**Spreading quadcopter, 50 kg: product brief**

**Who and why**
- Regional farm and land-restoration services buy these by tender and lend them to local crews.
- Crews sow seed and spread granular fertiliser on wet, steep or burnt ground where tractors can't go.
- Tender offers are compared on measured figures, so each target below must be testable.

**Product**
- A battery-electric quadcopter that carries and spreads dry granules.
- 3,000 a year.

**Work**
- Carries 50 kg of fertiliser at about 1 kg per litre, poured in from bags.
- Spreads at least 70 kg/min, and at least 40 kg/min at its widest throw. The rate is set in flight.
- Shows the remaining load in flight, follows the terrain, warns of obstacles and gives a view ahead.

**Flight**
- Hovers fully loaded for 6 minutes, with a fifth of the charge left.
- Full thrust at least 1.6 times the loaded weight.

**Size and mass**
- At most 60 kg ready to fly without load.
- Rotors sweep no more than a 3.5 m square.
- Stows in 1.7 × 1.0 × 1.2 m (length, width, height) for small vans, by one person without tools.
- Nothing but the landing gear comes nearer than 30 mm to flat ground.

**Must fit**
- The services' chargers for 66.6 V (18-cell) packs.
- One person changes the pack by hand; at most 15 kg.

**Environment**
- Rain, fertiliser dust, hosing down, up to 40 °C.
- Everything that holds granules comes off without tools for washing.

**Upkeep**
- Depots replace a damaged rotor support with hand tools.
- Catalogue fasteners throughout.

## Design

## What 50 kg asks of four rotors

The mass budget is 48 kg with the battery. My piece-by-piece estimate is nearer 52.7 kg, so I size for 103 kg at take-off: 1,010 N, or 253 N a rotor.

| Rotor diameter | Result | Verdict |
|---|---|---|
| 1,219 mm (48 in) | Power rises by 1422/1219; hover falls to 6.3 min | Almost no reserve |
| 1,422 mm (56 in) | 7.3 min; sweeps 1,640 + 1,422 = 3,062 mm | Chosen |
| 1,600 mm (63 in) | Longer arms and blades stow in about 1.8 m | Too long for the van |

Ideal hover power is 1,010^1.5 / √(2 × 1.225 × 6.35 m²) = 8.1 kW. At a rotor efficiency of 0.73 that is 11.1 kW, or 14 N m a rotor at 1,900 rpm. With 85% electrical efficiency the pack gives 197 A, and 80% of 30 Ah lasts 7.3 min.

At 2,600 rpm I expect 485 N and 26 N m a rotor. The direct-drive motor is rated 15 N m, 30 N m peak. At 45 rpm/V it could reach 2,997 rpm unloaded. Four rotors at full thrust draw about 500 A; the pack allows 300 A, 600 A peak.

## Where the load sits

Slung under the frame, the container's mouth would lie below the beams, out of reach of a bag. On top, 60 L over a 0.15 m² plan stands 0.4 m high and lifts the load above the rotor arms. So the hopper passes through the frame: mouth on top, outlet below, and the load's centre near arm height. It holds about 64 L (30 below the shoulder, 28 in it, the rest in the neck).

The load's centre is about 64 mm ahead of the middle, and the upright battery stands 199 mm behind it. The full load pitches the aircraft by 490 N × 0.064 m = 31 N m, which front and rear rotors trim with about 10 N each.

## Arms that pass each other

The hinge faces on one side are 695 mm apart, and each arm is 735 mm long. On upright pins both arms would fold into the same space. I lean the pins by 20°: front arms fold back and down, rear arms forward and up, through 133°. Moulded rests hold them.

The arm is a 50 × 46 mm carbon tube. At its socket, 485 N × 0.645 m over a section modulus of 3,480 mm³ gives 90 MPa. Aluminium of that size would come near its fatigue limit at full thrust and add about 1 kg over four arms.

At the hinge, thrust makes 485 × 0.735 = 356 N m. About the leaning pin, 356 × sin 20° = 122 N m tries to fold a rear arm; on a front arm it presses the joint shut. The latch acts 82 mm from the pin, so this share asks about 1.5 kN of it. The other 334 N m bends the joint upward and pulls further on the lower hook and the fold pin. The latch's lever swings an 8 mm pin up a ramp in two hooks, draws the joint in by 1.1 mm to about 3 kN, and stops 4° past dead centre. A sprung trigger locks the lever, and an eccentric sets the preload.

A fold pin made to drawing would miss the brief's catalogue fasteners, so it is a shoulder screw, 10 × 60 mm. Its 16 mm head lies under the 19 mm lug, and an M8 lock nut holds it on top, where no folded blade comes near.

## Blades and motor pods

Each blade folds on a 10 mm bolt held in both hub and top plate. At 2,600 rpm it pulls about 8 kN, or 24 MPa across the eye's net 24 × 14 mm, before bending and the hole's stress peak. That peak is about three times as high, 72 MPa; moist PA6-GF30 breaks at about 115 MPa. The eye must grow thicker, which raises the hub plate. How thick has to be worked out with the bending, and the folded blades must still clear the upper rests. Blades must then pass overspeed and fatigue runs, moist and at 40 °C.

The controller sits inboard of the motor in a cast housing that is its heat sink. It sheds 65 W from 0.02 m²; in the rotor's wash I expect 35 K above the air.

## Getting granules out evenly

A motor on the disc's axis would stand in the 136 mm outlet, in dust. I put it 165 mm to the side, in an aluminium cup, with a 1:1 toothed belt.

The disc is 280 mm across. Throwing 80 kg/min at 700 rpm takes 1.33 kg/s × 73 rad/s × 0.14² m² = 1.9 N m; at 1,200 rpm, 48 kg/min takes 2.0 N m. The motor gives 2 N m.

A flat gate with two windows turns by 60° over the outlet. The full 0.65 m head presses it with 93 N; with friction of 0.6 at 45 mm radius it needs 2.5 N m. The servo gives 3.2 N m through 4:1 teeth. A stirrer on a 1.8 mm crank is meant to keep the outlet from bridging; trials with damp fertiliser must show it.

## Materials and processes at 3,000 a year

| Pieces | Material | Process | What it asks of the shape |
|---|---|---|---|
| Rails, cross beams | 6061-T6 | Extruded, sawn, drilled | One box section, 50 mm high |
| Corner blocks, arm sockets, controller boxes | A380 | Die-cast; blocks and sockets milled, boxes drilled and tapped | Draft, cored hollows, stock on joint faces |
| Latch levers, hubs | 7075-T6 | Milled | Few set-ups |
| Rotor shafts | 42CrMo4 | Turned | Round, tapped ends |
| Blades and cores | PA6-GF30 | Moulded in two shots | No thick single shot |
| Rests, guides, pod covers, spreader housings | PA6-GF30 | Moulded | Even walls, draft |
| Hopper | HDPE | Rotation-moulded, routed | 3 mm wall, large radii |
| Nose, tail, lid | ASA | Moulded | 2 to 2.5 mm walls |
| Skids | 6061-T6 tube | Bent before ageing to T6 | One bend radius, 52 mm |
| Gate; nut ring and gate cover | Stainless 304; 6061-T6 | Laser-cut | Flat plates |

Stators, windings, magnets, the disc motor, speed controllers, battery, radars, camera, satellite receiver, load cells, bearings and arm tubes are bought.

## Leads across a fold

Two copper bars in the tail feed a pair of leads to each arm. The front arms' leads run along the rails' inner faces. Every pair goes through a sealed plug in its corner block and past the hinge on its pin's side. Waves in the tube hold 60 mm of slack; folding takes 48 mm. Boards are potted, so the covers only keep weather off.

## Build and service

1. Bond the corner blocks' tongues into beams and rails. One set of M6 bolts clamps rail, block and leg socket.
2. Fit rests, skids, radars, load cells and battery guides, then the electrics on two decks.
3. Build each arm with its motor, then plug and pin it on.
4. Lower the hopper onto four load cells; fit the spreader from below.
5. Seat the battery; fit the blades last.

For washing, three thumb screws and a plug free the spreader, and four more free the hopper. A depot changes an arm by taking the nut off its fold pin, drawing the pin downward and unplugging the arm.

## Check against the brief

| Target | Verdict |
|---|---|
| 50 kg at 1 kg/L | Met in volume: about 64 L. Light seed fills it before 50 kg. Whether the 3 mm HDPE wall bears the load at 40 °C without creeping has to be worked out |
| 70 and 40 kg/min | To be tested; torque allows 80 and 48 before friction, and the flow through the gate's windows is still to be measured. The gate's servo sets the rate in flight |
| Remaining load, terrain, obstacles, view | Load cells, two radars and camera fitted; accuracy to be tested |
| 6 min loaded hover | To be tested; 7.3 min calculated |
| Thrust 1.6 × weight | To be tested; 1,940/1,010 = 1.92 expected |
| 60 kg without load | To be weighed; 48 kg budget, 52.7 kg at my higher estimate |
| 3.5 m sweep | Met: 3.06 m |
| Stowed size, by hand | Met in size: about 1.5 × 0.87 × 1.03 m, with the latch levers shut again after folding. The hand force on the latches is to be measured |
| 30 mm clearance | Not shown yet: 37 mm as drawn, under the disc. The moulded hopper's tolerance over 403 mm must come off that. To be tested full, as skids, rubber and the hopper's floor give; if under 30 mm remain, the skids' legs must grow |
| 66.6 V pack, 15 kg | Met in voltage and mass: 18 cells, 13.2 kg. The buyer must still name the chargers' plug; if it differs, the pack needs an adapter |
| Rain, dust, hosing, 40 °C | To be tested |
| Washing without tools | Met: seven thumb screws and a plug |
| Arm change with hand tools | To be tested; the plug's lock lies 66 mm inside the corner block, and must move outward if it can't be turned there |
| Catalogue fasteners throughout | Missed: blade bolts are made to drawing. They must become catalogue shoulder screws with 10 mm shoulders, as the fold pins are; hubs need room for their heads, and the shoulders' length follows from the thicker blade eyes |

Weak spots, all of them open:
- **Motors:** loaded hover uses 14 of 15 N m, and about 14.5 in front with the trim, so hot days need a heat test. If they overheat, they need more cooling or a higher rating.
- **Hinge castings:** at full thrust their notches may yield locally. The first castings get a proof load. A broken arm drops 100 kg, so hooks and lugs must be thickened until nothing yields, and the joint must pass a fatigue test; this adds weight, and thicker lugs need a longer fold pin.
- **Rotor loss:** four rotors leave no reserve if one fails. The control board must then cut the others' power within 0.3 s, but they have no brakes: a rotor of about 0.08 kg m² takes 0.08 × 272/26 = 0.8 s more to halve its speed. Its push fades toward the blades' pitch speed, 0.508 m × 2,600/60 = 22 m/s, so I count on that for the empty aircraft. The board must also keep flights below 10 m and 8 m/s. Thrown from 10 m at 22 m/s, the aircraft flies at most 22/9.81 × √(22² + 2 × 9.81 × 10) = 58 m. The 1.1 s before that add up to 22 × 1.1 = 24 m, partly upward, so a fence 65 m inside the ground that the crew has cleared of people is too short. Its distance, and that past a slope's foot, must be worked out with this run before the first flight. The cut-off and the rotors' run-down are to be tested.
- **Stubble:** 37 mm is meant for flat ground only. I have to ask the buyer whether crews can clear a landing spot; if not, the legs must be longer.

Open points, not yet in the model that follows:
- Blade eyes and hinge castings hold up its release.
- So do the blades' shoulder screws, as the hubs change with them.

design.py (build123d, millimetres) builds the pieces and their assembly, and ends with product, the parts list, where each made piece names the folder of its shop programs. Its other words: bodies: what moves as one, the first standing still; joins: how the copies of a body hold; joints: a tree, each at 0 in the pose drawn; stops: copies that meet at the end of a range; couples: gears, screws, belts and cables; springs: their two ends; cables: drawn only; order: each copy with the way it comes from, and how far; show: about six seconds of the product at work; bends: pressed aside as the other moves; carries: the load of its use; yearly: how many are made in a year; spec: the ratings, loads, sizes and flows of such a product; drives: what moves each axis; tools: tool points with their payload; balances: it walks, flies, swims or balances. Part 1 of 5:

FILE: design.py
"""Spreading quadcopter: folding carbon arms, four direct-drive rotors, a hopper and a disc spreader."""
import functools
import math

from build123d import *

# x forward, y left, z up. Sizes in mm, angles in degrees.

UP = (Align.CENTER, Align.CENTER, Align.MIN)
DOWN = (Align.CENTER, Align.CENTER, Align.MAX)
SUB = Mode.SUBTRACT
SIDES = (-1, 1)
CLEAR = {3: 3.4, 4: 4.5, 5: 5.5, 6: 6.6, 8: 9}  # clearance holes, ISO 273
ROOT_R = 1  # in the inside corners of mouldings
TAP_RUN = 3  # pitches of drilled hole under a blind thread
PITCH = {3: 0.5, 4: 0.7, 5: 0.8, 6: 1, 8: 1.25}


def sin(degrees):
    return math.sin(math.radians(degrees))


def cos(degrees):
    return math.cos(math.radians(degrees))


def tan(degrees):
    return math.tan(math.radians(degrees))


def polar(radius, angle):
    return radius * cos(angle), radius * sin(angle)


def four(x, y):
    return [(a * x, b * y) for a in SIDES for b in SIDES]


def both_sides(half):
    """An outline that is symmetric about x, from its left half."""
    return list(half) + [(x, -y, *rest) for x, y, *rest in half[::-1] if y]


def outline(points):
    """A flat face through points (x, y) or (x, y, corner radius)."""
    face = Face(Wire.make_polygon([(p[0], p[1], 0) for p in points]))
    for x, y, radius in (p for p in points if len(p) == 3 and p[2]):
        face = face.fillet_2d(radius, [face.vertices().sort_by_distance((x, y, 0))[0]])
    return face if face.normal_at().Z > 0 else -face


def prism(points, start, end, plane=Plane.XY):
    """An outline in a plane, drawn from start to end along the plane's normal."""
    face = outline(points) if isinstance(points, list) else points
    return Solid.extrude(plane.offset(start) * face, plane.z_dir * (end - start))


def drafted(points, start, end, draft=1, plane=Plane.XY):
    """An outline that narrows by its draft as it is drawn from start to end."""
    clockwise = sum(a[0] * b[1] - b[0] * a[1] for a, b in zip(points, points[1:] + points[:1])) < 0
    faces = [plane.offset(at) * outline(inset(points[::-1] if clockwise else points, abs(at - start) * tan(draft))) for at in (start, end)]
    return Solid.make_loft([face.outer_wire() for face in faces], ruled=True)


def parted(points, half, plane=Plane.XY):
    """An outline that narrows to both sides of a mould's parting."""
    return [drafted(points, 0, side * half, 0.55, plane) for side in SIDES]


def peg(d, at, way, length, draft=0.6):
    """A boss or a cored hole, of that diameter where it starts; it widens from there."""
    return Solid.make_cone(d / 2, d / 2 + length * tan(draft), length, Plane(at, z_dir=way))


def oblong(x0, x1, y0, y1, radius=0):
    return [(x0, y0, radius), (x1, y0, radius), (x1, y1, radius), (x0, y1, radius)]


def block(x0, x1, y0, y1, z0, z1, radius=0):
    return prism(oblong(x0, x1, y0, y1, radius), z0, z1)


def rod(d, at, way, length):
    return Solid.make_cylinder(d / 2, length, Plane(at, z_dir=way))


def turned(profile):
    """A body of revolution about z from its half section (r, z)."""
    return Solid.revolve(Plane.XZ * outline(profile), 360, Axis.Z)


def tapped(d, at, way, depth):
    """A blind thread at its major diameter, and the drilled hole under it."""
    return rod(d, at, way, depth) + rod(d - PITCH[d], at, way, depth + TAP_RUN * PITCH[d])


def inset(points, by):
    """The same outline, anticlockwise, with every side moved inward."""
    moved = []
    for before, here, after in zip(points[-1:] + points, points, points[1:] + points[:1]):
        a, b = Vector(here[0] - before[0], here[1] - before[1]).normalized(), Vector(after[0] - here[0], after[1] - here[1]).normalized()
        step = (Vector(-a.Y, a.X) + Vector(-b.Y, b.X)) * (by / (1 + a.dot(b)))
        moved.append((here[0] + step.X, here[1] + step.Y, *(max(r - by * math.copysign(1, a.cross(b).Z), 1) if r else 0 for r in here[2:])))
    return moved


def octagon(rear, front, half, front_corner, rear_corner):
    """A plan with cut corners; a corner is given as |x| + |y| along it."""
    return both_sides([(front, front_corner - front), (front_corner - half, half), (half - rear_corner, half), (rear, rear_corner + rear)])


def recess(plane, width, height, depth, radius, slope):
    """A sunk panel in the face that lies in the plane."""
    with BuildPart(mode=Mode.PRIVATE) as sunk:
        for rise in (1, -depth):
            grow = rise * tan(slope)
            with BuildSketch(plane.offset(rise)):
                RectangleRounded(width + 2 * grow, height + 2 * grow, radius + grow)
        loft(ruled=True)
    return sunk.part


def bounded(faces):
    """The convex solid behind faces, each a point and its outward normal."""
    solid = Solid.make_box(4000, 4000, 4000, Plane((-2000, -2000, -2000)))
    for at, normal in faces:
        solid = solid.split(Plane(at, z_dir=normal), Keep.BOTTOM)
    return solid


def pebble(faces, radius, wall=0):
    """A convex solid with all its edges rounded; with a wall, the room inside it."""
    core = bounded([(Vector(at) - Vector(normal).normalized() * radius, normal) for at, normal in faces])
    return core.offset_3d(None, radius - wall, kind=Kind.ARC)


def tiered(plan, tiers):
    """A ruled loft through one plan; a tier is how far it is moved in, its height at x = 0, and its fall along x."""
    faces = [Plane((0, 0, z), x_dir=(1, 0, fall), z_dir=(-fall, 0, 1)) * outline([(x * math.hypot(1, fall), y, r) for x, y, r in inset(plan, by)]) for by, z, fall in tiers]
    return Solid.make_loft([face.outer_wire() for face in faces], ruled=True)


def deck_loft(rows, crown, shoulder, foot, droop):
    """All under a roof that sweeps up to a ridge. A row is x, the ridge's half width and height, and the deck's height; the flank is a curve that is drawn toward two points,
    each so far out from the ridge and at that share of its rise, and it droops under the deck at its end."""
    sections = []
    for x, half, top, deck in rows:
        points = [(half, top), *((half + out, deck + share * (top - deck)) for out, share in (shoulder, foot)), (225, deck - droop)]
        flank = [Edge.make_bezier(*((x, side * y, z) for y, z in points)) for side in SIDES]
        base = Wire.make_polygon([flank[1] @ 1, (x, 225, -60), (x, -225, -60), flank[0] @ 1], close=False)
        sections.append(Wire([flank[0], Edge.make_three_point_arc(flank[0] @ 0, (x, 0, top + crown), flank[1] @ 0), flank[1], *base.edges()]))
    return Solid.make_loft(sections)


def round_end(solid, axis, radius):
    """The solid with the edges of its farthest face rounded."""
    return solid.fillet(radius, solid.faces().sort_by(axis)[-1].edges())


def inside_corners(part, where):
    """Those of the chosen edges at which two walls meet in a notch."""
    normals = {edge: [] for edge in part.edges() if where(edge)}
    for face in part.faces():
        for edge in set(face.edges()) & set(normals):
            normals[edge].append(face.normal_at(edge @ 0.5))
    return [edge for edge, (a, *others) in normals.items() for b in others if a.get_angle(b) > 50 and part.solid().is_inside(edge @ 0.5 + (a - b) * 0.06)]


def at_height(edge, z, within=0.02):
    return all(abs((edge @ t).Z - z) < within for t in (0, 0.3, 1))


def off_axis(edge):
    return math.hypot((edge @ 0.5).X, (edge @ 0.5).Y)


def flanks(points, z=0, lean=0, only=None, rise=0):
    """The faces that stand on an anticlockwise outline at height z + rise * x, leaning in by an angle as they go up."""
    faces = []
    for k, (a, b) in enumerate(zip(points, points[1:] + points[:1])):
        start, end = Vector(a[0], a[1], z + rise * a[0]), Vector(b[0], b[1], z + rise * b[0])
        inward = Vector(a[1] - b[1], b[0] - a[0]).normalized()
        if only is None or k in only:
            faces.append((start, (end - start).cross(inward * sin(lean) + Vector(0, 0, cos(lean)))))
    return faces


def roof(points):
    """The faces, level across y, under a line of points (x, z) that runs forward."""
    return [((x0, 0, z0), (z0 - z1, 0, x1 - x0)) for (x0, z0), (x1, z1) in zip(points, points[1:])]


def lid_at(z):
    return [((0, 0, z), (0, 0, 1))]


def floor_at(z):
    return [((0, 0, z), (0, 0, -1))]


def seat(at, way=(0, 0, -1)):
    """The place of a screw whose head bears at a point and whose shank points that way."""
    return Plane(at, z_dir=-Vector(way)).location


def each(frames, places=(Location(),)):
    return [frame * place for frame in frames for place in places]


def point(frame, *at):
    return [round(v, 2) for v in (frame * Pos(*at)).position]


def heading(frame, *way):
    return [round(v, 5) for v in (frame * Pos(*way)).position - frame.position]


ABOVE, BELOW = (0, 0, 1), (0, 0, -1)
ALONG_X = Plane.YZ  # outlines in (y, z), drawn along x
ALONG_Y = Plane((0, 0, 0), x_dir=(1, 0, 0), z_dir=(0, -1, 0))  # outlines in (x, z), drawn along -y


# ---------------------------------------------------------------- standard parts
def headed(profile, d, length, top, key, tip=None):
    """A screw from the half section of its head."""
    tip = tip or [(d / 2, 0.12 * d - length), (0.38 * d, -length)]
    with BuildPart() as screw:
        revolve(Plane.XZ * outline([(0, top), *profile, *tip, (0, -length)]), Axis.Z)
        with BuildSketch(Plane.XY.offset(top)):
            RegularPolygon(key / 2, 6, major_radius=False)
        extrude(amount=-0.4 * d, mode=SUB)
    return screw.part


@functools.cache
def cap_screw(d, length):  # ISO 4762
    head, key = {3: (5.5, 2.5), 4: (7, 3), 5: (8.5, 4), 6: (10, 5)}[d]
    return headed([(head / 2 - 0.1 * d, d), (head / 2, 0.9 * d), (head / 2, 0), (d / 2, 0)], d, length, d, key)


@functools.cache
def button_screw(d, length):  # ISO 7380
    head, key = {3: (5.7, 2), 4: (7.6, 2.5), 5: (9.5, 3), 6: (10.5, 4), 8: (14, 5)}[d]
    return headed([(0.39 * d, 0.55 * d), (0.45 * head, 0.22 * d), (head / 2, 0.08 * d), (head / 2, 0), (d / 2, 0)], d, length, 0.55 * d, key)


@functools.cache
def flat_screw(d, length):  # ISO 10642
    return headed([(1.12 * d, 0), (d / 2, -0.62 * d)], d, length, 0, 0.6 * d)


@functools.cache
def tapping_screw(d, length):  # ISO 14585
    return headed([(0.63 * d, 0.83 * d), (0.95 * d, 0.45 * d), (0.95 * d, 0), (d / 2, 0)], d, length, 0.83 * d, 0.6 * d, [(d / 2, 0.8 * d - length), (0.1 * d, -length)])


@functools.cache
def lock_nut(d):  # ISO 10511
    flats, high, whole = {3: (5.5, 2.4, 4), 4: (7, 3.2, 5), 5: (8, 4.7, 6.2), 6: (10, 5.2, 7), 8: (13, 6.6, 9)}[d]
    with BuildPart() as nut:
        with BuildSketch():
            RegularPolygon(flats / 2, 6, major_radius=False)
        extrude(amount=high)
        Cylinder(0.46 * flats, whole, align=UP)
        Hole(d / 2)
    return nut.part


@functools.cache
def ring(bore, outside, high, edge=0):
    """A washer, spacer, plain bush or bearing ring, standing on z = 0."""
    with BuildPart() as part:
        Cylinder(outside / 2, high, align=UP)
        if bore:
            Hole(bore / 2)
        if edge:
            chamfer(part.edges().filter_by(GeomType.CIRCLE), edge)
    return part.part


def dowel(d, length):  # ISO 8734
    return ring(0, d, length, 0.1 * d)


@functools.cache
def spring_pin(d, length):  # ISO 8752
    with BuildPart() as pin:
        Cylinder(d / 2, length, align=UP)
        chamfer(pin.edges().filter_by(GeomType.CIRCLE), 0.1 * d)
        Hole(0.3 * d)
        with Locations((0, d / 2, 0)):
            Box(0.12 * d, d, length, align=UP, mode=SUB)
    return pin.part


CABLE_BUSH = (17.5, 22, 3.4, 25)  # bore, hole, length, flange


@functools.cache
def flanged_bush(bore, outside, length, flange):
    with BuildPart() as bush:
        Cylinder(flange / 2, 1, align=UP)
        Cylinder(outside / 2, length - 1, align=DOWN)
        Hole(bore / 2)
    return bush.part


THUMB_LENGTH = 8


@functools.cache
def thumb_screw():  # DIN 464, M5
    with BuildPart() as screw:
        revolve(Plane.XZ * outline([(0, 11.5), (9.5, 11.5), (10, 11), (10, 8), (9.5, 7.5), (5, 7.5), (5, 0), (2.5, 0), (2.5, 0.5 - THUMB_LENGTH), (2, -THUMB_LENGTH), (0, -THUMB_LENGTH)]), Axis.Z)
        with Locations((0, 0, 9.5)), PolarLocations(10, 24):
            Box(0.8, 0.8, 4, rotation=(0, 0, 45), mode=SUB)
    return screw.part


SPRING_OD, SPRING_WIRE = 6, 0.6


@functools.cache
def spring(length):
    return ring(SPRING_OD - 2 * SPRING_WIRE, SPRING_OD, length)


# ---------------------------------------------------------------- layout
ROTOR_XY = 820  # a square of 1640, 2320 across
ARM_Z = 541
ARM_ANGLE = 50  # from the long axis
ARM_LENGTH = 735  # hinge face to rotor axis
ARM_ROLL = 20  # the fold pins lean, so that front arms fold down and rear arms up
FOLD = 133
PIN_OFFSET = 38
CORNERS = [(1, 1), (1, -1), (-1, -1), (-1, 1)]  # arms 1 to 4: front left, front right, rear right, rear left
ROLLS = [-ARM_ROLL, 180 + ARM_ROLL, ARM_ROLL, 180 - ARM_ROLL]
PROP_ANGLES = [-50, 50, -54, 54]
LEVEL = Pos(0, 0, ARM_Z)
# A pod has x outward along its arm; a hinge has y toward its fold pin and z along that pin.
PODS = [Pos(a * ROTOR_XY, b * ROTOR_XY, ARM_Z) * Rot(0, 0, b * (ARM_ANGLE if a > 0 else 180 - ARM_ANGLE)) for a, b in CORNERS]
ROOTS = [pod * Pos(-ARM_LENGTH, 0, 0) for pod in PODS]
HINGES = [root * Rot(roll, 0, 0) for root, roll in zip(ROOTS, ROLLS)]
ROTORS = [Pos(pod.position) * Rot(0, 0, angle) for pod, angle in zip(PODS, PROP_ANGLES)]
ENDS = [Location(), Rot(0, 0, 180)]  # front and rear

# ---------------------------------------------------------------- rails and beams: one extruded box section
CHANNEL_H, CHANNEL_W, CHANNEL_WEB, CHANNEL_FLANGE, CHANNEL_LIP = 50, 22, 4.5, 4, 3
BOX_SKIN, WEB_WAIST = 2, 9.5  # the wall that closes the section against the twist of yawing; half the web's thin middle
CHANNEL_OUT = CHANNEL_W + BOX_SKIN
FRAME_TOP = ARM_Z + CHANNEL_H / 2
CHANNEL_IN = CHANNEL_H / 2 - CHANNEL_FLANGE
RAIL_Y, RAIL_END = 185, 240  # outer face; half length
RAIL_BOLTS, RAIL_BOLT_Y = (190, 228), 172
BEAM_X, BEAM_END = 294, 140
BEAM_BOLTS, BEAM_BOLT_X = (98, 128), 307
BEAM_WAYS = [(64, 32), (20, 16)]  # cable holes: y and diameter
BEAM_BUSHES = [(d - 4, d, CHANNEL_OUT + 1, d + 4) for _, d in BEAM_WAYS]  # bore, outside, length, flange
SOCKET_SCREW_Y, SOCKET_SCREW_WAY = 38, 10
REST_X = {"lower": 106, "upper": -140}
REST_SCREWS = four(21.5, 15)
MID_BEAM_X, MID_BEAM_T = REST_X["upper"] + 21.5, 12
CELL_X, CELL_Y, CELL_SCREWS, CELL_LOAD = (-42, 113), 171, (-29, -17), 25
GUIDE_X, GUIDE_SCREWS, GUIDE_SCREW_Y = -RAIL_BOLTS[0], (-18, 18), 175
# Across the section (0 at the web's flat face) and up: its outside, and its hollow. The web is thick where screws go in.
CHANNEL = [(-CHANNEL_LIP, -CHANNEL_H / 2), (CHANNEL_OUT, -CHANNEL_H / 2), (CHANNEL_OUT, CHANNEL_H / 2), (0, CHANNEL_H / 2), (0, -CHANNEL_IN), (-CHANNEL_LIP, -CHANNEL_IN)]
HOLLOW = both_sides([(CHANNEL_W, CHANNEL_IN), (CHANNEL_WEB, CHANNEL_IN), (CHANNEL_WEB, WEB_WAIST + 1.5), (BOX_SKIN, WEB_WAIST)])


def rail_holes(side):
    """Where each hole starts, its direction, depth and diameter, and whether it is a thread."""
    top = CHANNEL_H / 2
    holes = [((end * x, side * (RAIL_BOLT_Y - RAIL_Y), top), BELOW, CHANNEL_H, CLEAR[6], False) for end in SIDES for x in RAIL_BOLTS]
    holes += [((x + dx, side * (CELL_Y - RAIL_Y), top), BELOW, CHANNEL_FLANGE, 4, True) for x in CELL_X for dx in CELL_SCREWS]
    holes += [((GUIDE_X + dx, side * (GUIDE_SCREW_Y - RAIL_Y), top), BELOW, CHANNEL_FLANGE, 4, True) for dx in GUIDE_SCREWS]
    for x, z in ((x + dx, z) for x in REST_X.values() for dx, z in REST_SCREWS):
        holes.append(((x, 0, z), (0, -side, 0), *((CHANNEL_OUT, CLEAR[4], False) if x == MID_BEAM_X else (CHANNEL_WEB, 4, True))))
    return holes


def beam_holes():
    holes = [((side * y, BEAM_BOLT_X - BEAM_X, CHANNEL_H / 2), BELOW, CHANNEL_H, CLEAR[6], False) for side in SIDES for y in BEAM_BOLTS]
    holes += [((side * y, 0, 0), (0, 1, 0), CHANNEL_OUT, d, False) for side in SIDES for y, d in BEAM_WAYS]
    return holes + [((side * SOCKET_SCREW_Y, at, 0), (0, way, 0), BOX_SKIN, d, False) for side in SIDES for at, way, d in ((0, 1, CLEAR[5]), (CHANNEL_OUT, -1, SOCKET_SCREW_WAY))]


def channel(half_length, opens, holes):
    with BuildPart() as bar:
        with BuildSketch(ALONG_X):
            add(outline([(opens * y, z) for y, z in CHANNEL]))
            add(outline([(opens * y, z) for y, z in HOLLOW]), mode=SUB)
        extrude(amount=half_length, both=True)
        add([rod(d, at, way, depth) for at, way, depth, d, _ in holes], mode=SUB)
    return bar.part


def make_rail_left():
    return channel(RAIL_END, -1, rail_holes(1))


def make_rail_right():
    return channel(RAIL_END, 1, rail_holes(-1))


def make_cross_beam():
    return channel(BEAM_END, 1, beam_holes())


TONGUE_PLAY, FLANGE_PLAY = 0.15, 0.3  # a side, at the webs and at the flanges; epoxy fills it
TONGUE_H = CHANNEL_IN - FLANGE_PLAY
MID_BEAM_END, MID_BEAM_NOTCH, MID_BEAM_BAYS = RAIL_Y - CHANNEL_OUT, (24, 10.5), 5


def make_mid_beam():
    """Lying flat: x across the aircraft, y up."""
    deep, half = MID_BEAM_NOTCH
    bay = 2 * (MID_BEAM_END - deep - 6) / MID_BEAM_BAYS
    with BuildPart() as beam:
        Box(2 * MID_BEAM_END, 2 * TONGUE_H, MID_BEAM_T, align=UP)
        with BuildSketch():
            with GridLocations(2 * MID_BEAM_END, 0, 2, 1):
                RectangleRounded(2 * deep, 2 * half, 6)  # the harness passes here
        extrude(amount=MID_BEAM_T, mode=SUB)
        with BuildSketch(Plane.XY.offset(MID_BEAM_T)):
            with GridLocations(bay, 0, MID_BEAM_BAYS, 1):
                RectangleRounded(bay - 3, 2 * TONGUE_H - 7, 6)
        extrude(amount=2.5 - MID_BEAM_T, mode=SUB)
        add([tapped(4, (end * MID_BEAM_END, z, MID_BEAM_T / 2), (-end, 0, 0), 13) for end in SIDES for _, z in REST_SCREWS[:2]], mode=SUB)
    return beam.part


# ---------------------------------------------------------------- corner blocks: hollow die castings
CAST_DRAFT, CAST_STOCK, CAST_WALL = 1, 0.5, 3.5
NECK_HALF, NECK_ROOT, NECK_STEP, NECK_WAY, NECK_BEVEL = 28, -95, 90, 36, 1.5
SHOULDER_PLAN, FLAT_TO_Y = [(-93, -40), (-87, 0), (-93, 36.5)], 214
KNUCKLE_R, KNUCKLE_H = 9.5, 21.4
FOLD_PIN_D, FOLD_BUSH = 10, (10, 12, 12, 18)  # bore, outside, length, flange
LEVER_PIVOT, LATCH_PIN, LATCH_PIN_D = (8, -48), (27, -40), 8
# The latch pin climbs a flat ramp in each hook, which draws the joint in by 1.1 and preloads it with 3 kN; shut, it lies past dead centre.
PAST_CENTRE, LATCH_REACH = 4, math.dist(LATCH_PIN, LEVER_PIVOT)
DEAD_CENTRE = math.degrees(math.asin((LATCH_PIN[1] - LEVER_PIVOT[1]) / LATCH_REACH)) - PAST_CENTRE
HOOK_RAMP, HOOK_SLOT = LATCH_REACH * cos(PAST_CENTRE) + LATCH_PIN_D / 2, 10  # from the lever's pivot; the slot's width
MOUTH_BEVEL, BEVEL_OVERRUN, MOUTH_EDGE = 1.5, 1.4, (25, 16)  # the edge that the leads bend over as an arm folds: its y and half length
EAR_Z, EAR_Y, HOOK_LENGTH, HOOK_TOP = 18, -22.5, 43, 26.9
HOOK_SECTION = [(LEVER_PIVOT[1], EAR_Z), (EAR_Y, EAR_Z), (-14.6, 25.9), (-14.6, HOOK_TOP), (LEVER_PIVOT[1], HOOK_TOP)]
NECK_ROOM = both_sides([(MOUTH_EDGE[0], 25, 7), (-15.3, 25, 6), (-25, 15.3, 6)])  # its cut corners back the hooks
WEB_HOLE = [(-25.5, 28, 1.5), (-4.5, 28, 2), (-10.5, 38, 2)]
HOOK_DIMPLE, DIMPLE_DEPTH = [(-34, -22, 2), (-7.5, -45, 2.5), (-2.5, -45), (-2.5, -22.5, 2.5)], 5.3  # it thins the root of each hook
NECK_FLUTE = oblong(-89, -35, -25, -17.5, 2)  # it thins the neck's cut corner
SHOULDER_DIMPLES = [[(-134, 22, 2.8), (-121, 33.5, 2.8), (-95.5, 34.5, 2.8), (-93.5, 22, 2.8)], [(-115, -33, 2.8), (-115, -38, 2.8), (-108, -46.5, 2.8), (-95.5, -39, 2.8), (-94.5, -32, 2.8)]]
TONGUE_X, TONGUE_Y, TONGUE_LEAD, TONGUE_FLANGE, END_GAP, END_BEVEL = 178, 88, 1.5, 4.3, 0.4, 2
RAIL_TONGUE = (RAIL_Y - CHANNEL_W + TONGUE_PLAY, RAIL_Y - CHANNEL_WEB - TONGUE_PLAY)  # inner and outer face
BEAM_TONGUE = (BEAM_X + CHANNEL_WEB + TONGUE_PLAY, BEAM_X + CHANNEL_W - TONGUE_PLAY)
CORNER_INSIDE = [(TONGUE_X, RAIL_TONGUE[1] - TONGUE_LEAD), (TONGUE_X, RAIL_TONGUE[0]), (272, RAIL_TONGUE[0]), (BEAM_TONGUE[0], BEAM_END + 4), (BEAM_TONGUE[0], TONGUE_Y), (BEAM_TONGUE[1] - TONGUE_LEAD, TONGUE_Y)]
RAIL_BAYS, BEAM_BAYS, BODY_BAYS = [(22.5, 45), (48, 75)], [(-80, -63), (-60, -39)], [(-36, 19.5, 21.5), (22.5, 29.5, TONGUE_H - TONGUE_FLANGE - 0.5)]
HAUNCH = 16  # the slope on which the flanges of the beam's tongue run out into the block's roof and floor
IN_CORNER, ROLLED = ROOTS[0].inverse() * LEVEL, Rot(-ARM_ROLL, 0, 0)  # from the aircraft's axes, and from the hinge's


def mouth_bevel():
    (y, half), size = MOUTH_EDGE, MOUTH_BEVEL + BEVEL_OVERRUN
    with BuildPart(mode=Mode.PRIVATE) as bevel:
        with BuildSketch(ALONG_X):
            with Locations((y - BEVEL_OVERRUN, 0)):
                SlotCenterToCenter(2 * half - 4, 2 * size, rotation=90)
        extrude(amount=0.4 - size, taper=45)
    return bevel.part


def neck_flats(wall=0):
    """What the covers take of the leaning neck, above and below."""
    z, y = CHANNEL_H / 2 - wall, FLAT_TO_Y + wall / 2
    return [IN_CORNER * prism([(y - 100, side * (z - wall)), (y, side * z), (y + 30, side * (z + 30)), (y - 100, side * (z + 30))], 150, 450, ALONG_X) for side in SIDES]


def neck_cores():
    """The neck's hollow with the plug's seat, and the pocket between the hooks."""
    room = (ROLLED * drafted(NECK_ROOM, CAST_STOCK, -NECK_STEP, 0.6, ALONG_X)).cut(*neck_flats(3)).solid()
    room = room.fillet(1.5, room.faces().sort_by(Axis.X)[0].edges())
    pocket = pebble([((0, 0, side * (EAR_Z - 1)), (-tan(2), 0, side)) for side in SIDES] + [((0, -NECK_HALF - 0.5, 0), (-tan(2), 1, 0)), ((0, LEVER_PIVOT[1] + CAST_WALL, 0), (-tan(2), -1, 0)),
                    ((-7, LEVER_PIVOT[1] + CAST_WALL, 0), (-9, -11, 0)), ((5, 0, 0), (1, 0, 0))], 2)
    return [room, peg(NECK_WAY, (NECK_ROOT, 0, 0), (1, 0, 0), 6, 2), ROLLED * pocket]


def frame_cores():
    def bay(y0, y1, half, mouth, *ends):
        lean = tan(1.5)
        return pebble([((mouth, y0, 0), (lean, -1, 0)), ((mouth, y1, 0), (lean, 1, 0)), *(((mouth, 0, side * half), (lean, 0, side)) for side in SIDES), *ends, ((mouth - 22, 0, 0), (-1, 0, 0))], 2)
    rail = point(IN_CORNER, 0, RAIL_TONGUE[1] - CAST_WALL, 0), heading(IN_CORNER, 0, 1, 0)
    beam = point(IN_CORNER, BEAM_TONGUE[1] - CAST_WALL, 0, 0), heading(IN_CORNER, 1, 0, 0)
    mouth, floor = -125, ((NECK_ROOT, 0, 0), (1, 0, 0))
    haunches = [((mouth, BODY_BAYS[0][0], side * (TONGUE_H - TONGUE_FLANGE)), (tan(1.5), -tan(HAUNCH), side)) for side in SIDES]
    return ([bay(*span, TONGUE_H - TONGUE_FLANGE, -112 - span[1], rail) for span in RAIL_BAYS] + [bay(*span, TONGUE_H - TONGUE_FLANGE, span[0] - 80, beam) for span in BEAM_BAYS]
            + [bay(*BODY_BAYS[0], mouth, floor, *haunches), bay(*BODY_BAYS[1], mouth, floor)])


@functools.cache
def corner_casting():
    """x out along the arm, z up; the front left one, and turned over the rear left."""
    half, high = CHANNEL_H / 2, KNUCKLE_H + CAST_STOCK
    rail_end, beam_end = RAIL_END + END_GAP, BEAM_END + END_GAP
    with BuildPart() as neck:
        add(prism([(NECK_ROOT, -NECK_HALF), (-30, -NECK_HALF, 8), (-8, LEVER_PIVOT[1], 6), (CAST_STOCK, LEVER_PIVOT[1]), (CAST_STOCK, NECK_HALF), (NECK_ROOT, NECK_HALF)], -NECK_HALF, NECK_HALF))
        add([prism([(NECK_HALF, side * high), (NECK_HALF, side * NECK_HALF), (NECK_HALF - NECK_BEVEL, side * NECK_HALF)], NECK_ROOT, CAST_STOCK, ALONG_X) for side in SIDES], mode=SUB)
        with BuildSketch(mode=Mode.PRIVATE) as knuckle:
            with Locations((0, PIN_OFFSET)):
                Circle(KNUCKLE_R)
            add(outline([(-34, NECK_HALF - 1), (CAST_STOCK, NECK_HALF - 1), (CAST_STOCK, PIN_OFFSET), (-KNUCKLE_R * sin(35), PIN_OFFSET + KNUCKLE_R * cos(35)), (-29, NECK_HALF, 8), (-34, NECK_HALF)]))
        add(prism(knuckle.face(), -high, high) & prism(both_sides([(12, high - 0.25), (CAST_STOCK, high), (-40, high)]), 0, -60, ALONG_Y))
        add([drafted(WEB_HOLE, side * high, side * 1.5, 2.8) for side in SIDES], mode=SUB)
        add([drafted(HOOK_DIMPLE, side * NECK_HALF, side * (NECK_HALF - DIMPLE_DEPTH), 10) for side in SIDES] + [drafted(NECK_FLUTE, 2 - NECK_HALF, -NECK_HALF - 10, -3)], mode=SUB)
        toe = LEVER_PIVOT[1] - 4
        tip = prism([(0, toe), (HOOK_LENGTH - 9, toe), (HOOK_LENGTH, toe + 9, 3), (HOOK_LENGTH, -21, 3), (HOOK_LENGTH - 11, -10), (0, -10)], -30, 30)
        add([drafted([(y, side * z) for y, z in HOOK_SECTION], CAST_STOCK, HOOK_LENGTH, 0.6, ALONG_X) & tip for side in SIDES])
    with BuildPart() as body:
        shoulder = [tuple(point(ROOTS[0], x, y, 0)[:2]) for x, y in SHOULDER_PLAN]
        add(prism([(rail_end, RAIL_TONGUE[0]), *CORNER_INSIDE[2:4], (BEAM_TONGUE[0], beam_end), (BEAM_TONGUE[1], beam_end), (BEAM_TONGUE[1], beam_end + 4), *shoulder, (rail_end, RAIL_Y)], -half, half))
        for end, plane, span in ((rail_end, ALONG_Y, (0, -400)), (beam_end, ALONG_X, (0, 400))):
            add([prism([(end, side * TONGUE_H), (end + END_BEVEL, side * half), (end, side * half)], *span, plane) for side in SIDES], mode=SUB)
        add(prism([*CORNER_INSIDE, (BEAM_TONGUE[1], TONGUE_Y + TONGUE_LEAD), (BEAM_TONGUE[1], beam_end + 4), (280, RAIL_TONGUE[1]), (TONGUE_X + TONGUE_LEAD, RAIL_TONGUE[1])], -TONGUE_H, TONGUE_H))
    with BuildPart() as casting:
        add(ROLLED * neck.part)
        add(neck_flats(), mode=SUB)
        add(IN_CORNER * body.part)
        add(neck_cores() + frame_cores(), mode=SUB)
        add([drafted(dimple, side * half, side * (half - 3.6), ARM_ROLL + 6) for dimple in SHOULDER_DIMPLES for side in SIDES], mode=SUB)
    return casting.part


CORNER_BOLTS = [point(IN_CORNER, x, y, TONGUE_H) for x, y in [*((x, RAIL_BOLT_Y) for x in RAIL_BOLTS), *((BEAM_BOLT_X, y) for y in BEAM_BOLTS)]]


@functools.cache
def make_corner_left():
    with BuildPart() as cuts:
        with BuildSketch(ALONG_X):  # the hinge face
            add(outline(oblong(-50, PIN_OFFSET - KNUCKLE_R - 0.1, -30, 30)))
            add([outline([(y, side * z) for y, z in HOOK_SECTION]) for side in SIDES], mode=SUB)
        extrude(amount=CAST_STOCK)
        add([block(-36, 12, NECK_HALF, 50, side * KNUCKLE_H, side * 30) for side in SIDES])
        with BuildSketch():  # the slots for the latch pin
            with Locations(Pos(*LEVER_PIVOT) * Rot(0, 0, DEAD_CENTRE) * Pos(HOOK_RAMP, LATCH_REACH * sin(PAST_CENTRE) + LATCH_PIN_D / 2 + 0.3)):
                RectangleRounded(HOOK_SLOT, 30, LATCH_PIN_D / 2, align=(Align.MAX, Align.MAX))
            with Locations((0, PIN_OFFSET)):
                Circle(FOLD_BUSH[1] / 2)
        extrude(amount=30, both=True)
    with BuildPart() as corner:
        add(corner_casting())
        add(ROLLED * cuts.part, mode=SUB)
        add([ROLLED * mouth_bevel(), *(rod(CLEAR[6], at, BELOW, 2 * TONGUE_H) for at in CORNER_BOLTS)], mode=SUB)
    return corner.part


@functools.cache
def make_corner_right():
    with BuildPart() as corner:
        add(make_corner_left().mirror(Plane.XZ))
    return corner.part


# ---------------------------------------------------------------- rests for the folded arms
REST_T, REST_BASE, REST_JAW, REST_RIM, REST_DRAFT = 30, 4, 31, 2.5, 0.6
# The outline (out from the rail, up), the middle of the jaw, the way that it opens, and its rib.
RESTS = {"lower": ([(1, 15), (1, -20), (6, -20), (79, -112, 10), (130, -120, 2), (142, -42, 2), (6, 15)], (116.2, -77.8), -13, [(10, -32), (110, -30)]),
         "upper": ([(1, 15), (1, -20), (6, -20), (106, 24, 10), (138, 31, 2), (137, 112.5, 2), (106, 109, 10), (78, 100, 10), (6, 15)], (119.1, 69), 13, [(10, 26), (110, 22)])}


def rest_jaw(kind, grow=0):
    _, middle, angle, _ = RESTS[kind]
    with BuildSketch(mode=Mode.PRIVATE) as jaw:
        with Locations(Pos(*middle) * Rot(0, 0, angle)):
            SlotCenterPoint((50, 0), (0, 0), 2 * (REST_JAW + grow))
    return jaw.face()


@functools.cache
def arm_rest(kind):
    """A web inside a rim, which tapers from the parting at x = 0."""
    shape, _, _, rib = RESTS[kind]
    with BuildPart() as rest:
        with BuildSketch(ALONG_X):
            add(outline(shape))
            add(rest_jaw(kind), mode=SUB)
        extrude(amount=REST_T / 2, taper=REST_DRAFT)
        add(drafted(oblong(-2, REST_BASE + REST_SCREWS[-1][0] * tan(REST_DRAFT), -20.5, 22), 0, 28, REST_DRAFT, ALONG_X))
        split(bisect_by=Plane.XZ, keep=Keep.BOTTOM)
        with BuildSketch(ALONG_X.offset(REST_T / 2)):
            add(outline(inset([p[:2] for p in shape], REST_RIM)))
            add([rest_jaw(kind, REST_RIM), outline(oblong(0, REST_BASE + 0.4, -30, 30)), outline([*rib, *((y, z + 2.5) for y, z in rib[::-1])])], mode=SUB)
            offset(amount=-1.2)
            offset(amount=1.2)
        extrude(amount=(REST_RIM - REST_T) / 2, taper=REST_DRAFT, mode=SUB)
        fillet([edge for edge in rest.edges() if all(abs(v.X - REST_RIM / 2) < 0.01 for v in edge.vertices())], 0.9)
        mirror(about=ALONG_X)
        add([rod(CLEAR[4], (x, 0, z), (0, 1, 0), REST_BASE + 1) for x, z in REST_SCREWS], mode=SUB)
    return rest.part


def make_lower_rest():
    return arm_rest("lower")


def make_upper_rest():
    return arm_rest("upper")


BUMPER_D, BUMPER_H = 14, 8  # the folded tube is pushed past a pair of these, and stays


@functools.cache
def make_rest_bumper():
    with BuildPart() as bumper:
        revolve(Plane.XZ * outline([(0, 0), (BUMPER_D / 2, 0), (BUMPER_D / 2 - 1, BUMPER_H, 4.5), (0, BUMPER_H)]), Axis.Z)
    return bumper.part


def bumper_places(kind):
    _, middle, angle, _ = RESTS[kind]
    return each(rest_places(kind), [Pos(0, *middle) * Rot(angle, 0, 0) * Pos(0, BUMPER_D / 2 + 0.5, -side * REST_JAW) * Rot(90 - 90 * side, 0, 0) for side in SIDES])


def rest_places(kind):
    return [Pos(REST_X[kind], side * RAIL_Y, ARM_Z) * Rot(0, 0, 90 - 90 * side) for side in (1, -1)]


# ---------------------------------------------------------------- landing gear
SKID_D, SKID_WALL, SKID_BEND = 26, 2, 52
SKID_X = -12  # the gear stands a little aft of the rotors' middle
LEG_X, LEG_TOP, KNEE_Z = 229, 499, 440
FOOT_X, FOOT_Y, FOOT_Z, FOOT_END = 274, 310, 22, 413
ARCH = (184, 121, 123)  # where the raised middle leaves the floor, where it is level again, and its height
LEG_BOLT_Z = 487
CROSS_D, CROSS_WALL, CROSS_Z, CROSS_GAP = 20, 1.5, 243, 17


def splay(z):
    """How far out the skid lies at a height, from its legs' tops."""
    return (FOOT_Y - RAIL_BOLT_Y) * (KNEE_Z - z) / (KNEE_Z - FOOT_Z)


SKID_HALF = [(LEG_X, 0, LEG_TOP), (LEG_X, 0, KNEE_Z), (FOOT_END, splay(FOOT_Z), FOOT_Z), (ARCH[0], splay(FOOT_Z), FOOT_Z), (ARCH[1], splay(ARCH[2]), ARCH[2])]
SKID_LINE = SKID_HALF + [(-x, y, z) for x, y, z in SKID_HALF[::-1]]
SKIDS = [Pos(SKID_X, side * RAIL_BOLT_Y, 0) * Rot(0, 0, 90 - 90 * side) for side in (1, -1)]
CROSS_X = LEG_X + (FOOT_END - LEG_X) * (KNEE_Z - CROSS_Z) / (KNEE_Z - FOOT_Z)
CROSS_Y = RAIL_BOLT_Y + splay(CROSS_Z)
LEG_WAY = (Vector(SKID_HALF[1]) - Vector(SKID_HALF[2])).normalized()
TEE_ANGLE = math.degrees(math.acos(-LEG_WAY.Y))
TEES = [Plane((SKID_X + a * CROSS_X, b * CROSS_Y, CROSS_Z), x_dir=(0, -b, 0), z_dir=Vector(0, -b, 0).cross(Vector(a * LEG_WAY.X, b * LEG_WAY.Y, LEG_WAY.Z))).location for a, b in CORNERS]
TEE_AXIS = Vector(LEG_WAY.Z, 0, -LEG_WAY.X).normalized()  # square to a front leg and its cross tube
TEE_BOLT_X = 30  # a bolt through the leg and one through the cross tube take the pull of a landing
CROSS_TUBES = [Plane((SKID_X + end * CROSS_X, 0, CROSS_Z), x_dir=(end * TEE_AXIS.X, 0, TEE_AXIS.Z), z_dir=(0, 1, 0)).location for end in (1, -1)]


def skid_holes():
    """The middle of each cross hole, its direction and its diameter."""
    return [hole for end in SIDES for hole in ((Vector(end * LEG_X, 0, LEG_BOLT_Z), Vector(0, 1, 0), CLEAR[5]),
                                               (Vector(end * CROSS_X, splay(CROSS_Z), CROSS_Z), Vector(end * TEE_AXIS.X, 0, TEE_AXIS.Z), CLEAR[4]))]


@functools.cache
def make_skid():
    corners = [Vector(p) for p in SKID_LINE]
    with BuildPart() as skid:
        with BuildLine() as line:
            start = corners[0]
            for before, here, after in zip(corners, corners[1:], corners[2:]):
                into, out = (here - before).normalized(), (after - here).normalized()
                lead = SKID_BEND * tan(into.get_angle(out) / 2)
                Line(start, here - into * lead)
                start = here + out * lead
                TangentArc(here - into * lead, start, tangent=into)
            Line(start, corners[-1])
        with BuildSketch(Plane(corners[0], z_dir=BELOW)):
            Circle(SKID_D / 2)
            Circle(SKID_D / 2 - SKID_WALL, mode=SUB)
        sweep(path=line.wire())
        add([rod(d, at - way * 20, way, 40) for at, way, d in skid_holes()], mode=SUB)
    return skid.part


LEG_SOCKET_D, LEG_SOCKET_H, LEG_SOCKET_HEAD, LEG_SOCKET_THREAD = 31, 40, 17, 11.5


def leg_socket_bolts(end):
    return [x - (LEG_X + end * SKID_X) for x in RAIL_BOLTS]


def leg_socket(end):
    """Its top on z = 0, x toward the nearer end of the aircraft."""
    bolts = leg_socket_bolts(end)
    with BuildPart() as socket:
        with BuildSketch():
            with Locations(((bolts[0] - 9 + max(bolts[1] + 9, LEG_SOCKET_D / 2 + 1)) / 2, 0)):
                RectangleRounded(max(bolts[1] + 9, LEG_SOCKET_D / 2 + 1) - bolts[0] + 9, LEG_SOCKET_D + 2, 10)
        extrude(amount=-LEG_SOCKET_HEAD)
        Cylinder(LEG_SOCKET_D / 2, LEG_SOCKET_H, align=DOWN)
        mouth = SKID_D / 2 + 0.1
        revolve(Plane.XZ * outline([(0, -LEG_SOCKET_HEAD), (mouth, -LEG_SOCKET_HEAD), (mouth, 0.8 - LEG_SOCKET_H), (mouth + 0.8, -LEG_SOCKET_H), (0, -LEG_SOCKET_H)]), Axis.Z, mode=SUB)
        add([tapped(6, (x, 0, 0), BELOW, LEG_SOCKET_THREAD) for x in bolts], mode=SUB)
        add(rod(CLEAR[5], (0, -20, LEG_BOLT_Z - LEG_TOP - LEG_SOCKET_HEAD), (0, 1, 0), 40), mode=SUB)
    return socket.part


def make_front_leg_socket():
    return leg_socket(1)


def make_rear_leg_socket():
    return leg_socket(-1)


SLEEVE_LENGTH, SLEEVE_RIBS, SLEEVE_GRIP = 62, 4, 0.3


@functools.cache
def make_foot_sleeve():
    half, bore, step = SLEEVE_LENGTH / 2, SKID_D / 2 - SLEEVE_GRIP, SLEEVE_LENGTH / SLEEVE_RIBS
    with BuildPart() as sleeve:
        ribs = [p for k in range(SLEEVE_RIBS) for z in [k * step - half] for p in ((FOOT_Z - 3.5, z + 1), (FOOT_Z, z + 3, 1.5), (FOOT_Z, z + step - 3, 1.5), (FOOT_Z - 3.5, z + step - 1))]
        revolve(Plane.XZ * outline([(bore, -half), (FOOT_Z - 3.5, -half), *ribs, (FOOT_Z - 3.5, half), (bore, half)]), Axis.Z)
    return sleeve.part


def make_cross_tube():
    with BuildPart() as tube:
        with BuildSketch():
            Circle(CROSS_D / 2)
            Circle(CROSS_D / 2 - CROSS_WALL, mode=SUB)
        extrude(amount=CROSS_Y - CROSS_GAP, both=True)
        add([rod(CLEAR[4], (-CROSS_D, 0, side * (CROSS_Y - TEE_BOLT_X)), (1, 0, 0), 2 * CROSS_D) for side in SIDES], mode=SUB)
    return tube.part


TEE_WALL, TEE_SLEEVE, TEE_BRANCH, TEE_SPLIT = 3.5, 54, 62, 0.3
TEE_SCREWS, TEE_LUG, TEE_LEG = [(42, -15.5), (42, 15.5)], 7, Vector(*polar(1, TEE_ANGLE))
TEE_BOLTS = [(0, SKID_D / 2 + TEE_WALL + 0.5), (TEE_BOLT_X, CROSS_D / 2 + TEE_WALL + 1)]  # along the branch; height of the seats
PILOT = {2.9: 2.3, 3.9: 3.1}  # for screws that cut their own thread


def tee_bores():
    return [rod(SKID_D, TEE_LEG * -100, TEE_LEG, 200), rod(CROSS_D, (0, 0, 0), (1, 0, 0), 100)]


@functools.cache
def tee_half(side, hole):
    with BuildPart() as half:
        for outside, way, start, end in ((SKID_D + 2 * TEE_WALL, TEE_LEG, -TEE_SLEEVE / 2, TEE_SLEEVE / 2), (CROSS_D + 2 * TEE_WALL, Vector(1, 0, 0), 0, TEE_BRANCH)):
            lean = Vector(0, 0, side * tan(1))
            add(rod(outside, way * start, way, end - start) & bounded([(way * start, lean - way), (way * end, lean + way)]))
        add([peg(8, (x, y, side * high), (0, 0, -side), high, 1) for x, y in TEE_SCREWS for high in [TEE_LUG if side > 0 else TEE_LUG + 5]])
        add([peg(9, (x, 0, side * high), (0, 0, -side), 5, 3) for x, high in TEE_BOLTS])
        add(tee_bores(), mode=SUB)
        add([peg(hole - 0.1, (x, y, 0), (0, 0, side), TEE_LUG + 5) for x, y in TEE_SCREWS], mode=SUB)
        with Locations(*((x, 0) for x, _ in TEE_BOLTS)):
            Hole(CLEAR[4] / 2)
        split(bisect_by=Plane((0, 0, side * TEE_SPLIT), z_dir=(0, 0, side)))
    return half.part


def make_tee_cap():
    return tee_half(1, CLEAR[4])


def make_tee_body():
    return tee_half(-1, PILOT[3.9])


# ---------------------------------------------------------------- radars on the cross tubes
CLAMP_W, CLAMP_PAD, CLAMP_PAD_T, CLAMP_BOLT, CLAMP_PINCH, CLAMP_EAR, CLAMP_NUT, CLAMP_SLIT = 16, 22, 4, 19, -15.5, 5, 9, 1.8
COLLAR_W, COLLAR_RIBS = 40, (-18, -12, 12, 18)
CLAMP_STEP = [(CROSS_D / 2 + 3.5, 0), (CROSS_D / 2 + 4.8, CLAMP_PAD - CLAMP_PAD_T)]  # the outer face of its bracket
FRONT_RADAR = Pos(SKID_X + CROSS_X, 0, CROSS_Z)
REAR_RADAR = Pos(SKID_X - CROSS_X, 0, CROSS_Z) * Rot(0, 180, 0)
FRONT_CLAMP_Y, REAR_CLAMP_Y = 66, 42
CLAMPS = [radar * Pos(0, side * y, 0) for radar, y in ((FRONT_RADAR, FRONT_CLAMP_Y), (REAR_RADAR, REAR_CLAMP_Y)) for side in SIDES]


def clamp_core(side):
    """Half of the bore and the slit, which widen toward the ends."""
    return peg(CROSS_D, (0, 0, 0), (0, side, 0), 50) + drafted(oblong(-24, 0, -CLAMP_SLIT / 2, CLAMP_SLIT / 2), 0, -50 * side, -0.6, ALONG_Y)

@functools.cache
def make_radar_clamp():
    r, half, (x, z), end = CROSS_D / 2, COLLAR_W / 2, CLAMP_STEP[1], CLAMP_BOLT + 7
    hoops = [(y, 1.3, 4.5) for y in COLLAR_RIBS[:2]] + [(0, CLAMP_W / 2 + 0.5, 3.4)] + [(y, 1.3, 4.5) for y in COLLAR_RIBS[2:]]
    section = [p for y, wide, grow in hoops for p in ((r + 2, y - wide - 0.2, 0.4), (r + grow, y - wide), (r + grow, y + wide), (r + 2, y + wide + 0.2, 0.4))]
    with BuildPart() as clamp:
        revolve(outline([(0, -half - 0.3), (r + 2, -half), *section, (r + 2, half), (0, half + 0.3)]), Axis.Y)
        add(prism([*CLAMP_STEP, (end, z), (end - 0.1, CLAMP_PAD), (x - 4, CLAMP_PAD, 2), (r + 0.3, 0)], -CLAMP_W, CLAMP_W, ALONG_Y) & drafted(oblong(0, 30, -CLAMP_W / 2, CLAMP_W / 2), 0, CLAMP_PAD, 3.5))
        add([peg(7, (CLAMP_PINCH, 0, high), (0, 0, -high), abs(high), 1) for high in (CLAMP_EAR, -CLAMP_NUT)])
        add([peg(6, (CLAMP_PINCH, 0, CLAMP_EAR), ABOVE, 10, 2), rod(CLEAR[3], (CLAMP_PINCH, 0, 0), ABOVE, CLAMP_EAR), rod(PILOT[2.9], (CLAMP_PINCH, 0, 0), BELOW, CLAMP_NUT),
             rod(CLEAR[4], (CLAMP_BOLT, 0, z), ABOVE, CLAMP_PAD_T), *map(clamp_core, SIDES)], mode=SUB)
    return clamp.part


def make_front_radar():
    low, high, half = CLAMP_PAD + 10, CLAMP_PAD + 66, 144
    with BuildPart() as radar:
        add(prism([(-half, low, 4), (half, low, 4), (half, high, 4), (-half, high, 4)], 2, 24, ALONG_X))
        add(recess(Plane((24, 0, (low + high) / 2), x_dir=(0, 1, 0), z_dir=(1, 0, 0)), 2 * half - 10, high - low - 10, 1, 2, 30), mode=SUB)
        add(block(22.2, 24, 6 - half, half - 6, low + 26, low + 27.5), mode=SUB)  # the seam between its two antennas
        add([block(4, CLAMP_BOLT + 6, y - 9, y + 9, CLAMP_PAD, low) for y in (-FRONT_CLAMP_Y, FRONT_CLAMP_Y)])
        add([prism([(6, low), (6, low - 4), (36, low - 4), (24, low + 12)], y - 2, y + 2, ALONG_Y) for y in (-30, -10, 10, 30)])
        add([block(6, 20, y - 10, y + 10, high, high + 3) for y in (-110, 110)])
        add([rod(4, (CLAMP_BOLT, y, CLAMP_PAD), ABOVE, 9) for y in (-FRONT_CLAMP_Y, FRONT_CLAMP_Y)], mode=SUB)
    return radar.part


def make_rear_radar():
    middle = (CLAMP_BOLT + 3, CLAMP_PAD + 35)
    with BuildPart() as radar:
        add([rod(63, (middle[0], -46, middle[1]), (0, 1, 0), 90), rod(66, (middle[0], 26, middle[1]), (0, 1, 0), 20)])
        add(block(2, 40, -52, 56, CLAMP_PAD, CLAMP_PAD + 7, 4))
        add([rod(4, (CLAMP_BOLT, y, CLAMP_PAD), ABOVE, 9) for y in (-REAR_CLAMP_Y, REAR_CLAMP_Y)], mode=SUB)
    return radar.part


# ---------------------------------------------------------------- arm socket and latch, in the hinge's axes
TUBE_D, TUBE_WALL = 50, 2
TUBE_START, TUBE_END = 10, -58  # from the hinge face; from the rotor's axis
SOCKET_H, SOCKET_BLOCK, SOCKET_LENGTH, SLEEVE_R = 30, 38, 90, 27.5
LUG_Z = KNUCKLE_H + 1.1  # over the bush's flange
ROOT_BOLT_X, SOCKET_WAY, SOCKET_POCKETS = 24, 45, (7, 19, 31)
RIB_HALF, LIP_Y, CATCH_GROOVE = 8, -37.5, (-33.5, -29.3, 3.5)  # the groove under the lip: from, to, depth
PINCH_AT, PINCH_HALF, PINCH_Y, SLIT = (80, 33), 6, 38.5, 1.5
SOCKET_CORE, EAR_GAP, SLIT_LEAD = [(7, 27, 1.3), (19, 20.3, 10), (24.5, 13, 1.3), (24.5, 27, 2.5)], 9, 3.5  # cores in the thick corners, between the lever's ears and along the slit
SLIT_SAW, SLIT_PATH = 63, ((62, 50), (110, 50))
PINCH_FLANK = 50  # the pinch lugs run out into the sleeve on a tangent, this far round it
EAR_HALF = 12  # over the two ears that hold the lever's pin
BUTTRESS = [(15.7, -46.5, 4), (23.3, -34, 7), (30, -34, 6), (SOCKET_BLOCK - 1, -NECK_HALF)]  # it backs each ear, inside the lever and round the eccentric
LEVER_HALF, LEVER_PIN_D, LEVER_OPEN = EAR_Z - 0.5, 6, 90
LEVER_PIN_SEAT, LATCH_PIN_SEAT = LEVER_PIN_D - 0.03, LATCH_PIN_D - 0.04  # reamed for pressed dowels
# The latch pin sits in an eccentric. With its set screw slack it is turned by the pin's ends, to set the preload and take up wear
ECCENTRIC_D, ECCENTRIC_THROW, ECCENTRIC_SCREW = 12, 0.5, 8
ECCENTRIC_AT, LEVER_BOSS = (LATCH_PIN[0], LATCH_PIN[1] - ECCENTRIC_THROW), -30


def socket_cores():
    """From the hinge face, and from the tube's side."""
    way, bore, step = SOCKET_WAY / 2, TUBE_D / 2 - 0.25, TUBE_START + CAST_STOCK
    return [Rot(0, 90, 0) * turned([(0, -CAST_STOCK), (way + 0.3 + MOUTH_BEVEL + CAST_STOCK, -CAST_STOCK), (way + 0.3, MOUTH_BEVEL), (way, step), (0, step)])
            + [drafted([(y, side * z, r) for y, z, r in SOCKET_CORE], -CAST_STOCK, SOCKET_BLOCK - 5, CAST_DRAFT, ALONG_X) for side in SIDES],
            peg(2 * bore, (SOCKET_LENGTH, 0, 0), (-1, 0, 0), SOCKET_LENGTH - step, -0.8)]


@functools.cache
def socket_casting():
    """Die-cast, and parted on y = 0."""
    (px, py), face, top, lean = LEVER_PIVOT, -CAST_STOCK, SOCKET_H + 1.1, tan(CAST_DRAFT)
    with BuildPart() as sleeve:
        with BuildSketch(ALONG_X.offset(SOCKET_BLOCK - 1)) as section:
            Circle(SLEEVE_R)
            add(outline(both_sides([(LIP_Y, RIB_HALF - 0.4), (0, RIB_HALF - 0.4 - LIP_Y * tan(1.5))])))
            fillet([v for v in section.vertices() if v.X < 0 and abs(math.hypot(v.X, v.Y) - SLEEVE_R) < 0.01], 3)
            flank = (SLEEVE_R - (PINCH_HALF + 0.3) * sin(PINCH_FLANK)) / cos(PINCH_FLANK)
            add(outline(both_sides([(PINCH_Y, PINCH_HALF + 0.2), (flank, PINCH_HALF + 0.3, 3), polar(SLEEVE_R, PINCH_FLANK)])))
        extrude(amount=SOCKET_LENGTH - SOCKET_BLOCK + 1)
        add(prism([(0, -NECK_HALF), (70, -NECK_HALF, 6), (80, LIP_Y), (SOCKET_LENGTH, LIP_Y), (SOCKET_LENGTH, PINCH_Y), (71, PINCH_Y), (62, NECK_HALF, 6), (0, NECK_HALF)], -40, 40), mode=Mode.INTERSECT)
    with BuildPart() as socket:
        with BuildSketch():  # the block and its two lugs
            with Locations((0, PIN_OFFSET)):
                Circle(KNUCKLE_R)
            end = SOCKET_BLOCK - NECK_HALF * lean
            add(outline([(face, -NECK_HALF), (end, -NECK_HALF), (SOCKET_BLOCK, 0), (end, NECK_HALF), (KNUCKLE_R * sin(29), PIN_OFFSET + KNUCKLE_R * cos(29)), (face, PIN_OFFSET)]))
        extrude(amount=top, both=True)
        rebate = [(-9, top - 0.2), (EAR_Y + 0.2, LEVER_HALF), (-NECK_HALF, LEVER_HALF - 0.2)]  # the hooks lie here
        add(prism(both_sides([(50, top - 50 * lean), (0, top), *rebate]), -20, 40, ALONG_X), mode=Mode.INTERSECT)
        add(bounded([((face, 0, side * top), (-lean, lean, side)) for side in SIDES]), mode=Mode.INTERSECT)
        for opens in (0, lean):  # the gap for the knuckle
            add(bounded([((0, NECK_HALF, 0), (0, -1, 0)), *(((face, NECK_HALF, side * (LUG_Z - 0.9)), (opens, -tan(1.5), side)) for side in SIDES)]), mode=SUB)
        pockets = [drafted(oblong(x - 4.2, x + 4.2, side * 14.3 - 6.3, side * 14.3 + 6.3, 2.1), -NECK_HALF - 1, -14, 2, ALONG_Y) for x in SOCKET_POCKETS for side in SIDES]
        add([pocket - rod(2 * SLEEVE_R, (0, 0, 0), (1, 0, 0), SOCKET_BLOCK) for pocket in pockets], mode=SUB)
        add(sleeve.part)
        add(prism([(face, 1 - NECK_HALF), (face, py - px), (2 * px - 0.5, py - px, px - 0.1), *BUTTRESS, (BUTTRESS[-1][0], 1 - NECK_HALF)], -LEVER_HALF, LEVER_HALF)
            & prism(both_sides([(1 - NECK_HALF, EAR_HALF + 2), (-NECK_HALF, EAR_HALF + 2), (-NECK_HALF, EAR_HALF, 1.5), (py - px - 1, EAR_HALF - 0.5)]), -1, SOCKET_BLOCK, ALONG_X))
        add(prism(both_sides([(-NECK_HALF - 0.5, EAR_GAP / 2 - 0.8, 1), (py - px - 1, EAR_GAP / 2)]), -1, SOCKET_BLOCK, ALONG_X), mode=SUB)
        add(prism(both_sides([(PINCH_Y + 1, SLIT_LEAD / 2 + 0.3), (NECK_HALF + 0.5, SLIT_LEAD / 2 - 0.3, 0.6)]), 50, SOCKET_LENGTH, ALONG_X), mode=SUB)
        add(drafted(oblong(70, SOCKET_LENGTH - CATCH_GROOVE[2] - 3, 3.5 - RIB_HALF, RIB_HALF - 3.5, 2), -LIP_Y, NECK_HALF + 0.5, 3, ALONG_Y), mode=SUB)
        add(socket_cores(), mode=SUB)
    return socket.part


@functools.cache
def make_arm_socket():
    bore = TUBE_D / 2 + 0.03
    with BuildPart() as socket:
        add(socket_casting())
        add([block(-20, 50, -20, 50, side * SOCKET_H, side * 40) for side in SIDES] + [block(-20, SOCKET_BLOCK, NECK_HALF, 50, -LUG_Z, LUG_Z)], mode=SUB)
        add(block(-1, 0, -60, PIN_OFFSET - KNUCKLE_R - 0.1, -40, 40), mode=SUB)
        add(Rot(0, 90, 0) * turned([(0, TUBE_START), (bore, TUBE_START), (bore, SOCKET_LENGTH - 0.8), (bore + 0.8, SOCKET_LENGTH), (0, SOCKET_LENGTH)]), mode=SUB)
        add(block(SOCKET_LENGTH - CATCH_GROOVE[2], SOCKET_LENGTH, *CATCH_GROOVE[:2], -20, 20), mode=SUB)
        with BuildSketch():
            with Locations(SLIT_PATH[0]):
                SlotCenterPoint((SLIT_PATH[1][0] - SLIT_PATH[0][0], 0), (0, 0), SLIT_SAW)
        extrude(amount=SLIT / 2, both=True, mode=SUB)
        with Locations((0, PIN_OFFSET)):
            Hole(FOLD_PIN_D / 2)
        with Locations(LEVER_PIVOT):
            Hole(LEVER_PIN_SEAT / 2)
        with Locations((ROOT_BOLT_X, 0, SOCKET_H)):
            CounterSinkHole(CLEAR[5] / 2, 5.6, SOCKET_H, 90)
        add([rod(5, (ROOT_BOLT_X, 0, 0), BELOW, SOCKET_H), rod(4, (*PINCH_AT, 0), BELOW, 12), rod(CLEAR[4], (*PINCH_AT, 0), ABOVE, 12), rod(8, (*PINCH_AT, PINCH_HALF), ABOVE, 12)], mode=SUB)
    return socket.part


FOLD_PIN_LENGTH, FOLD_PIN_THREAD, FOLD_PIN_HEAD = 2 * SOCKET_H, 13, (16, 7, 5)  # the shoulder; the M8 thread; the head's diameter, height and key


@functools.cache
def make_fold_pin():  # ISO 7379
    (head, high, key), shank = FOLD_PIN_HEAD, FOLD_PIN_D / 2 - 0.015
    return headed([(head / 2 - 0.8, high), (head / 2, high - 0.8), (head / 2, 0), (shank, 0), (shank, -FOLD_PIN_LENGTH), (4, -FOLD_PIN_LENGTH)], 8, FOLD_PIN_LENGTH + FOLD_PIN_THREAD, high, key)


LEVER_END, LEVER_NARROW, LEVER_BACK, LEVER_ROOF, LEVER_EDGE = 148, 11, -46, -43.5, -31.5
FORK_HALF = RIB_HALF + 0.2
EAR_ROOM, EAR_ROOM_END, EAR_ROOM_ROOF = EAR_HALF + 0.2, 42, LEVER_PIVOT[1] + 1  # the channel is wider and deeper over the socket's ears
TRIGGER_PINS, TRIGGER_PIN_Y, TRIGGER_TRAVEL, TRIGGER_END = (102, 141), -38.5, 4, 175
TRIGGER_POST, TRIGGER_SPRING_X, TRIGGER_SPRING_Y = (126, 130), 108, LEVER_ROOF + 3.8
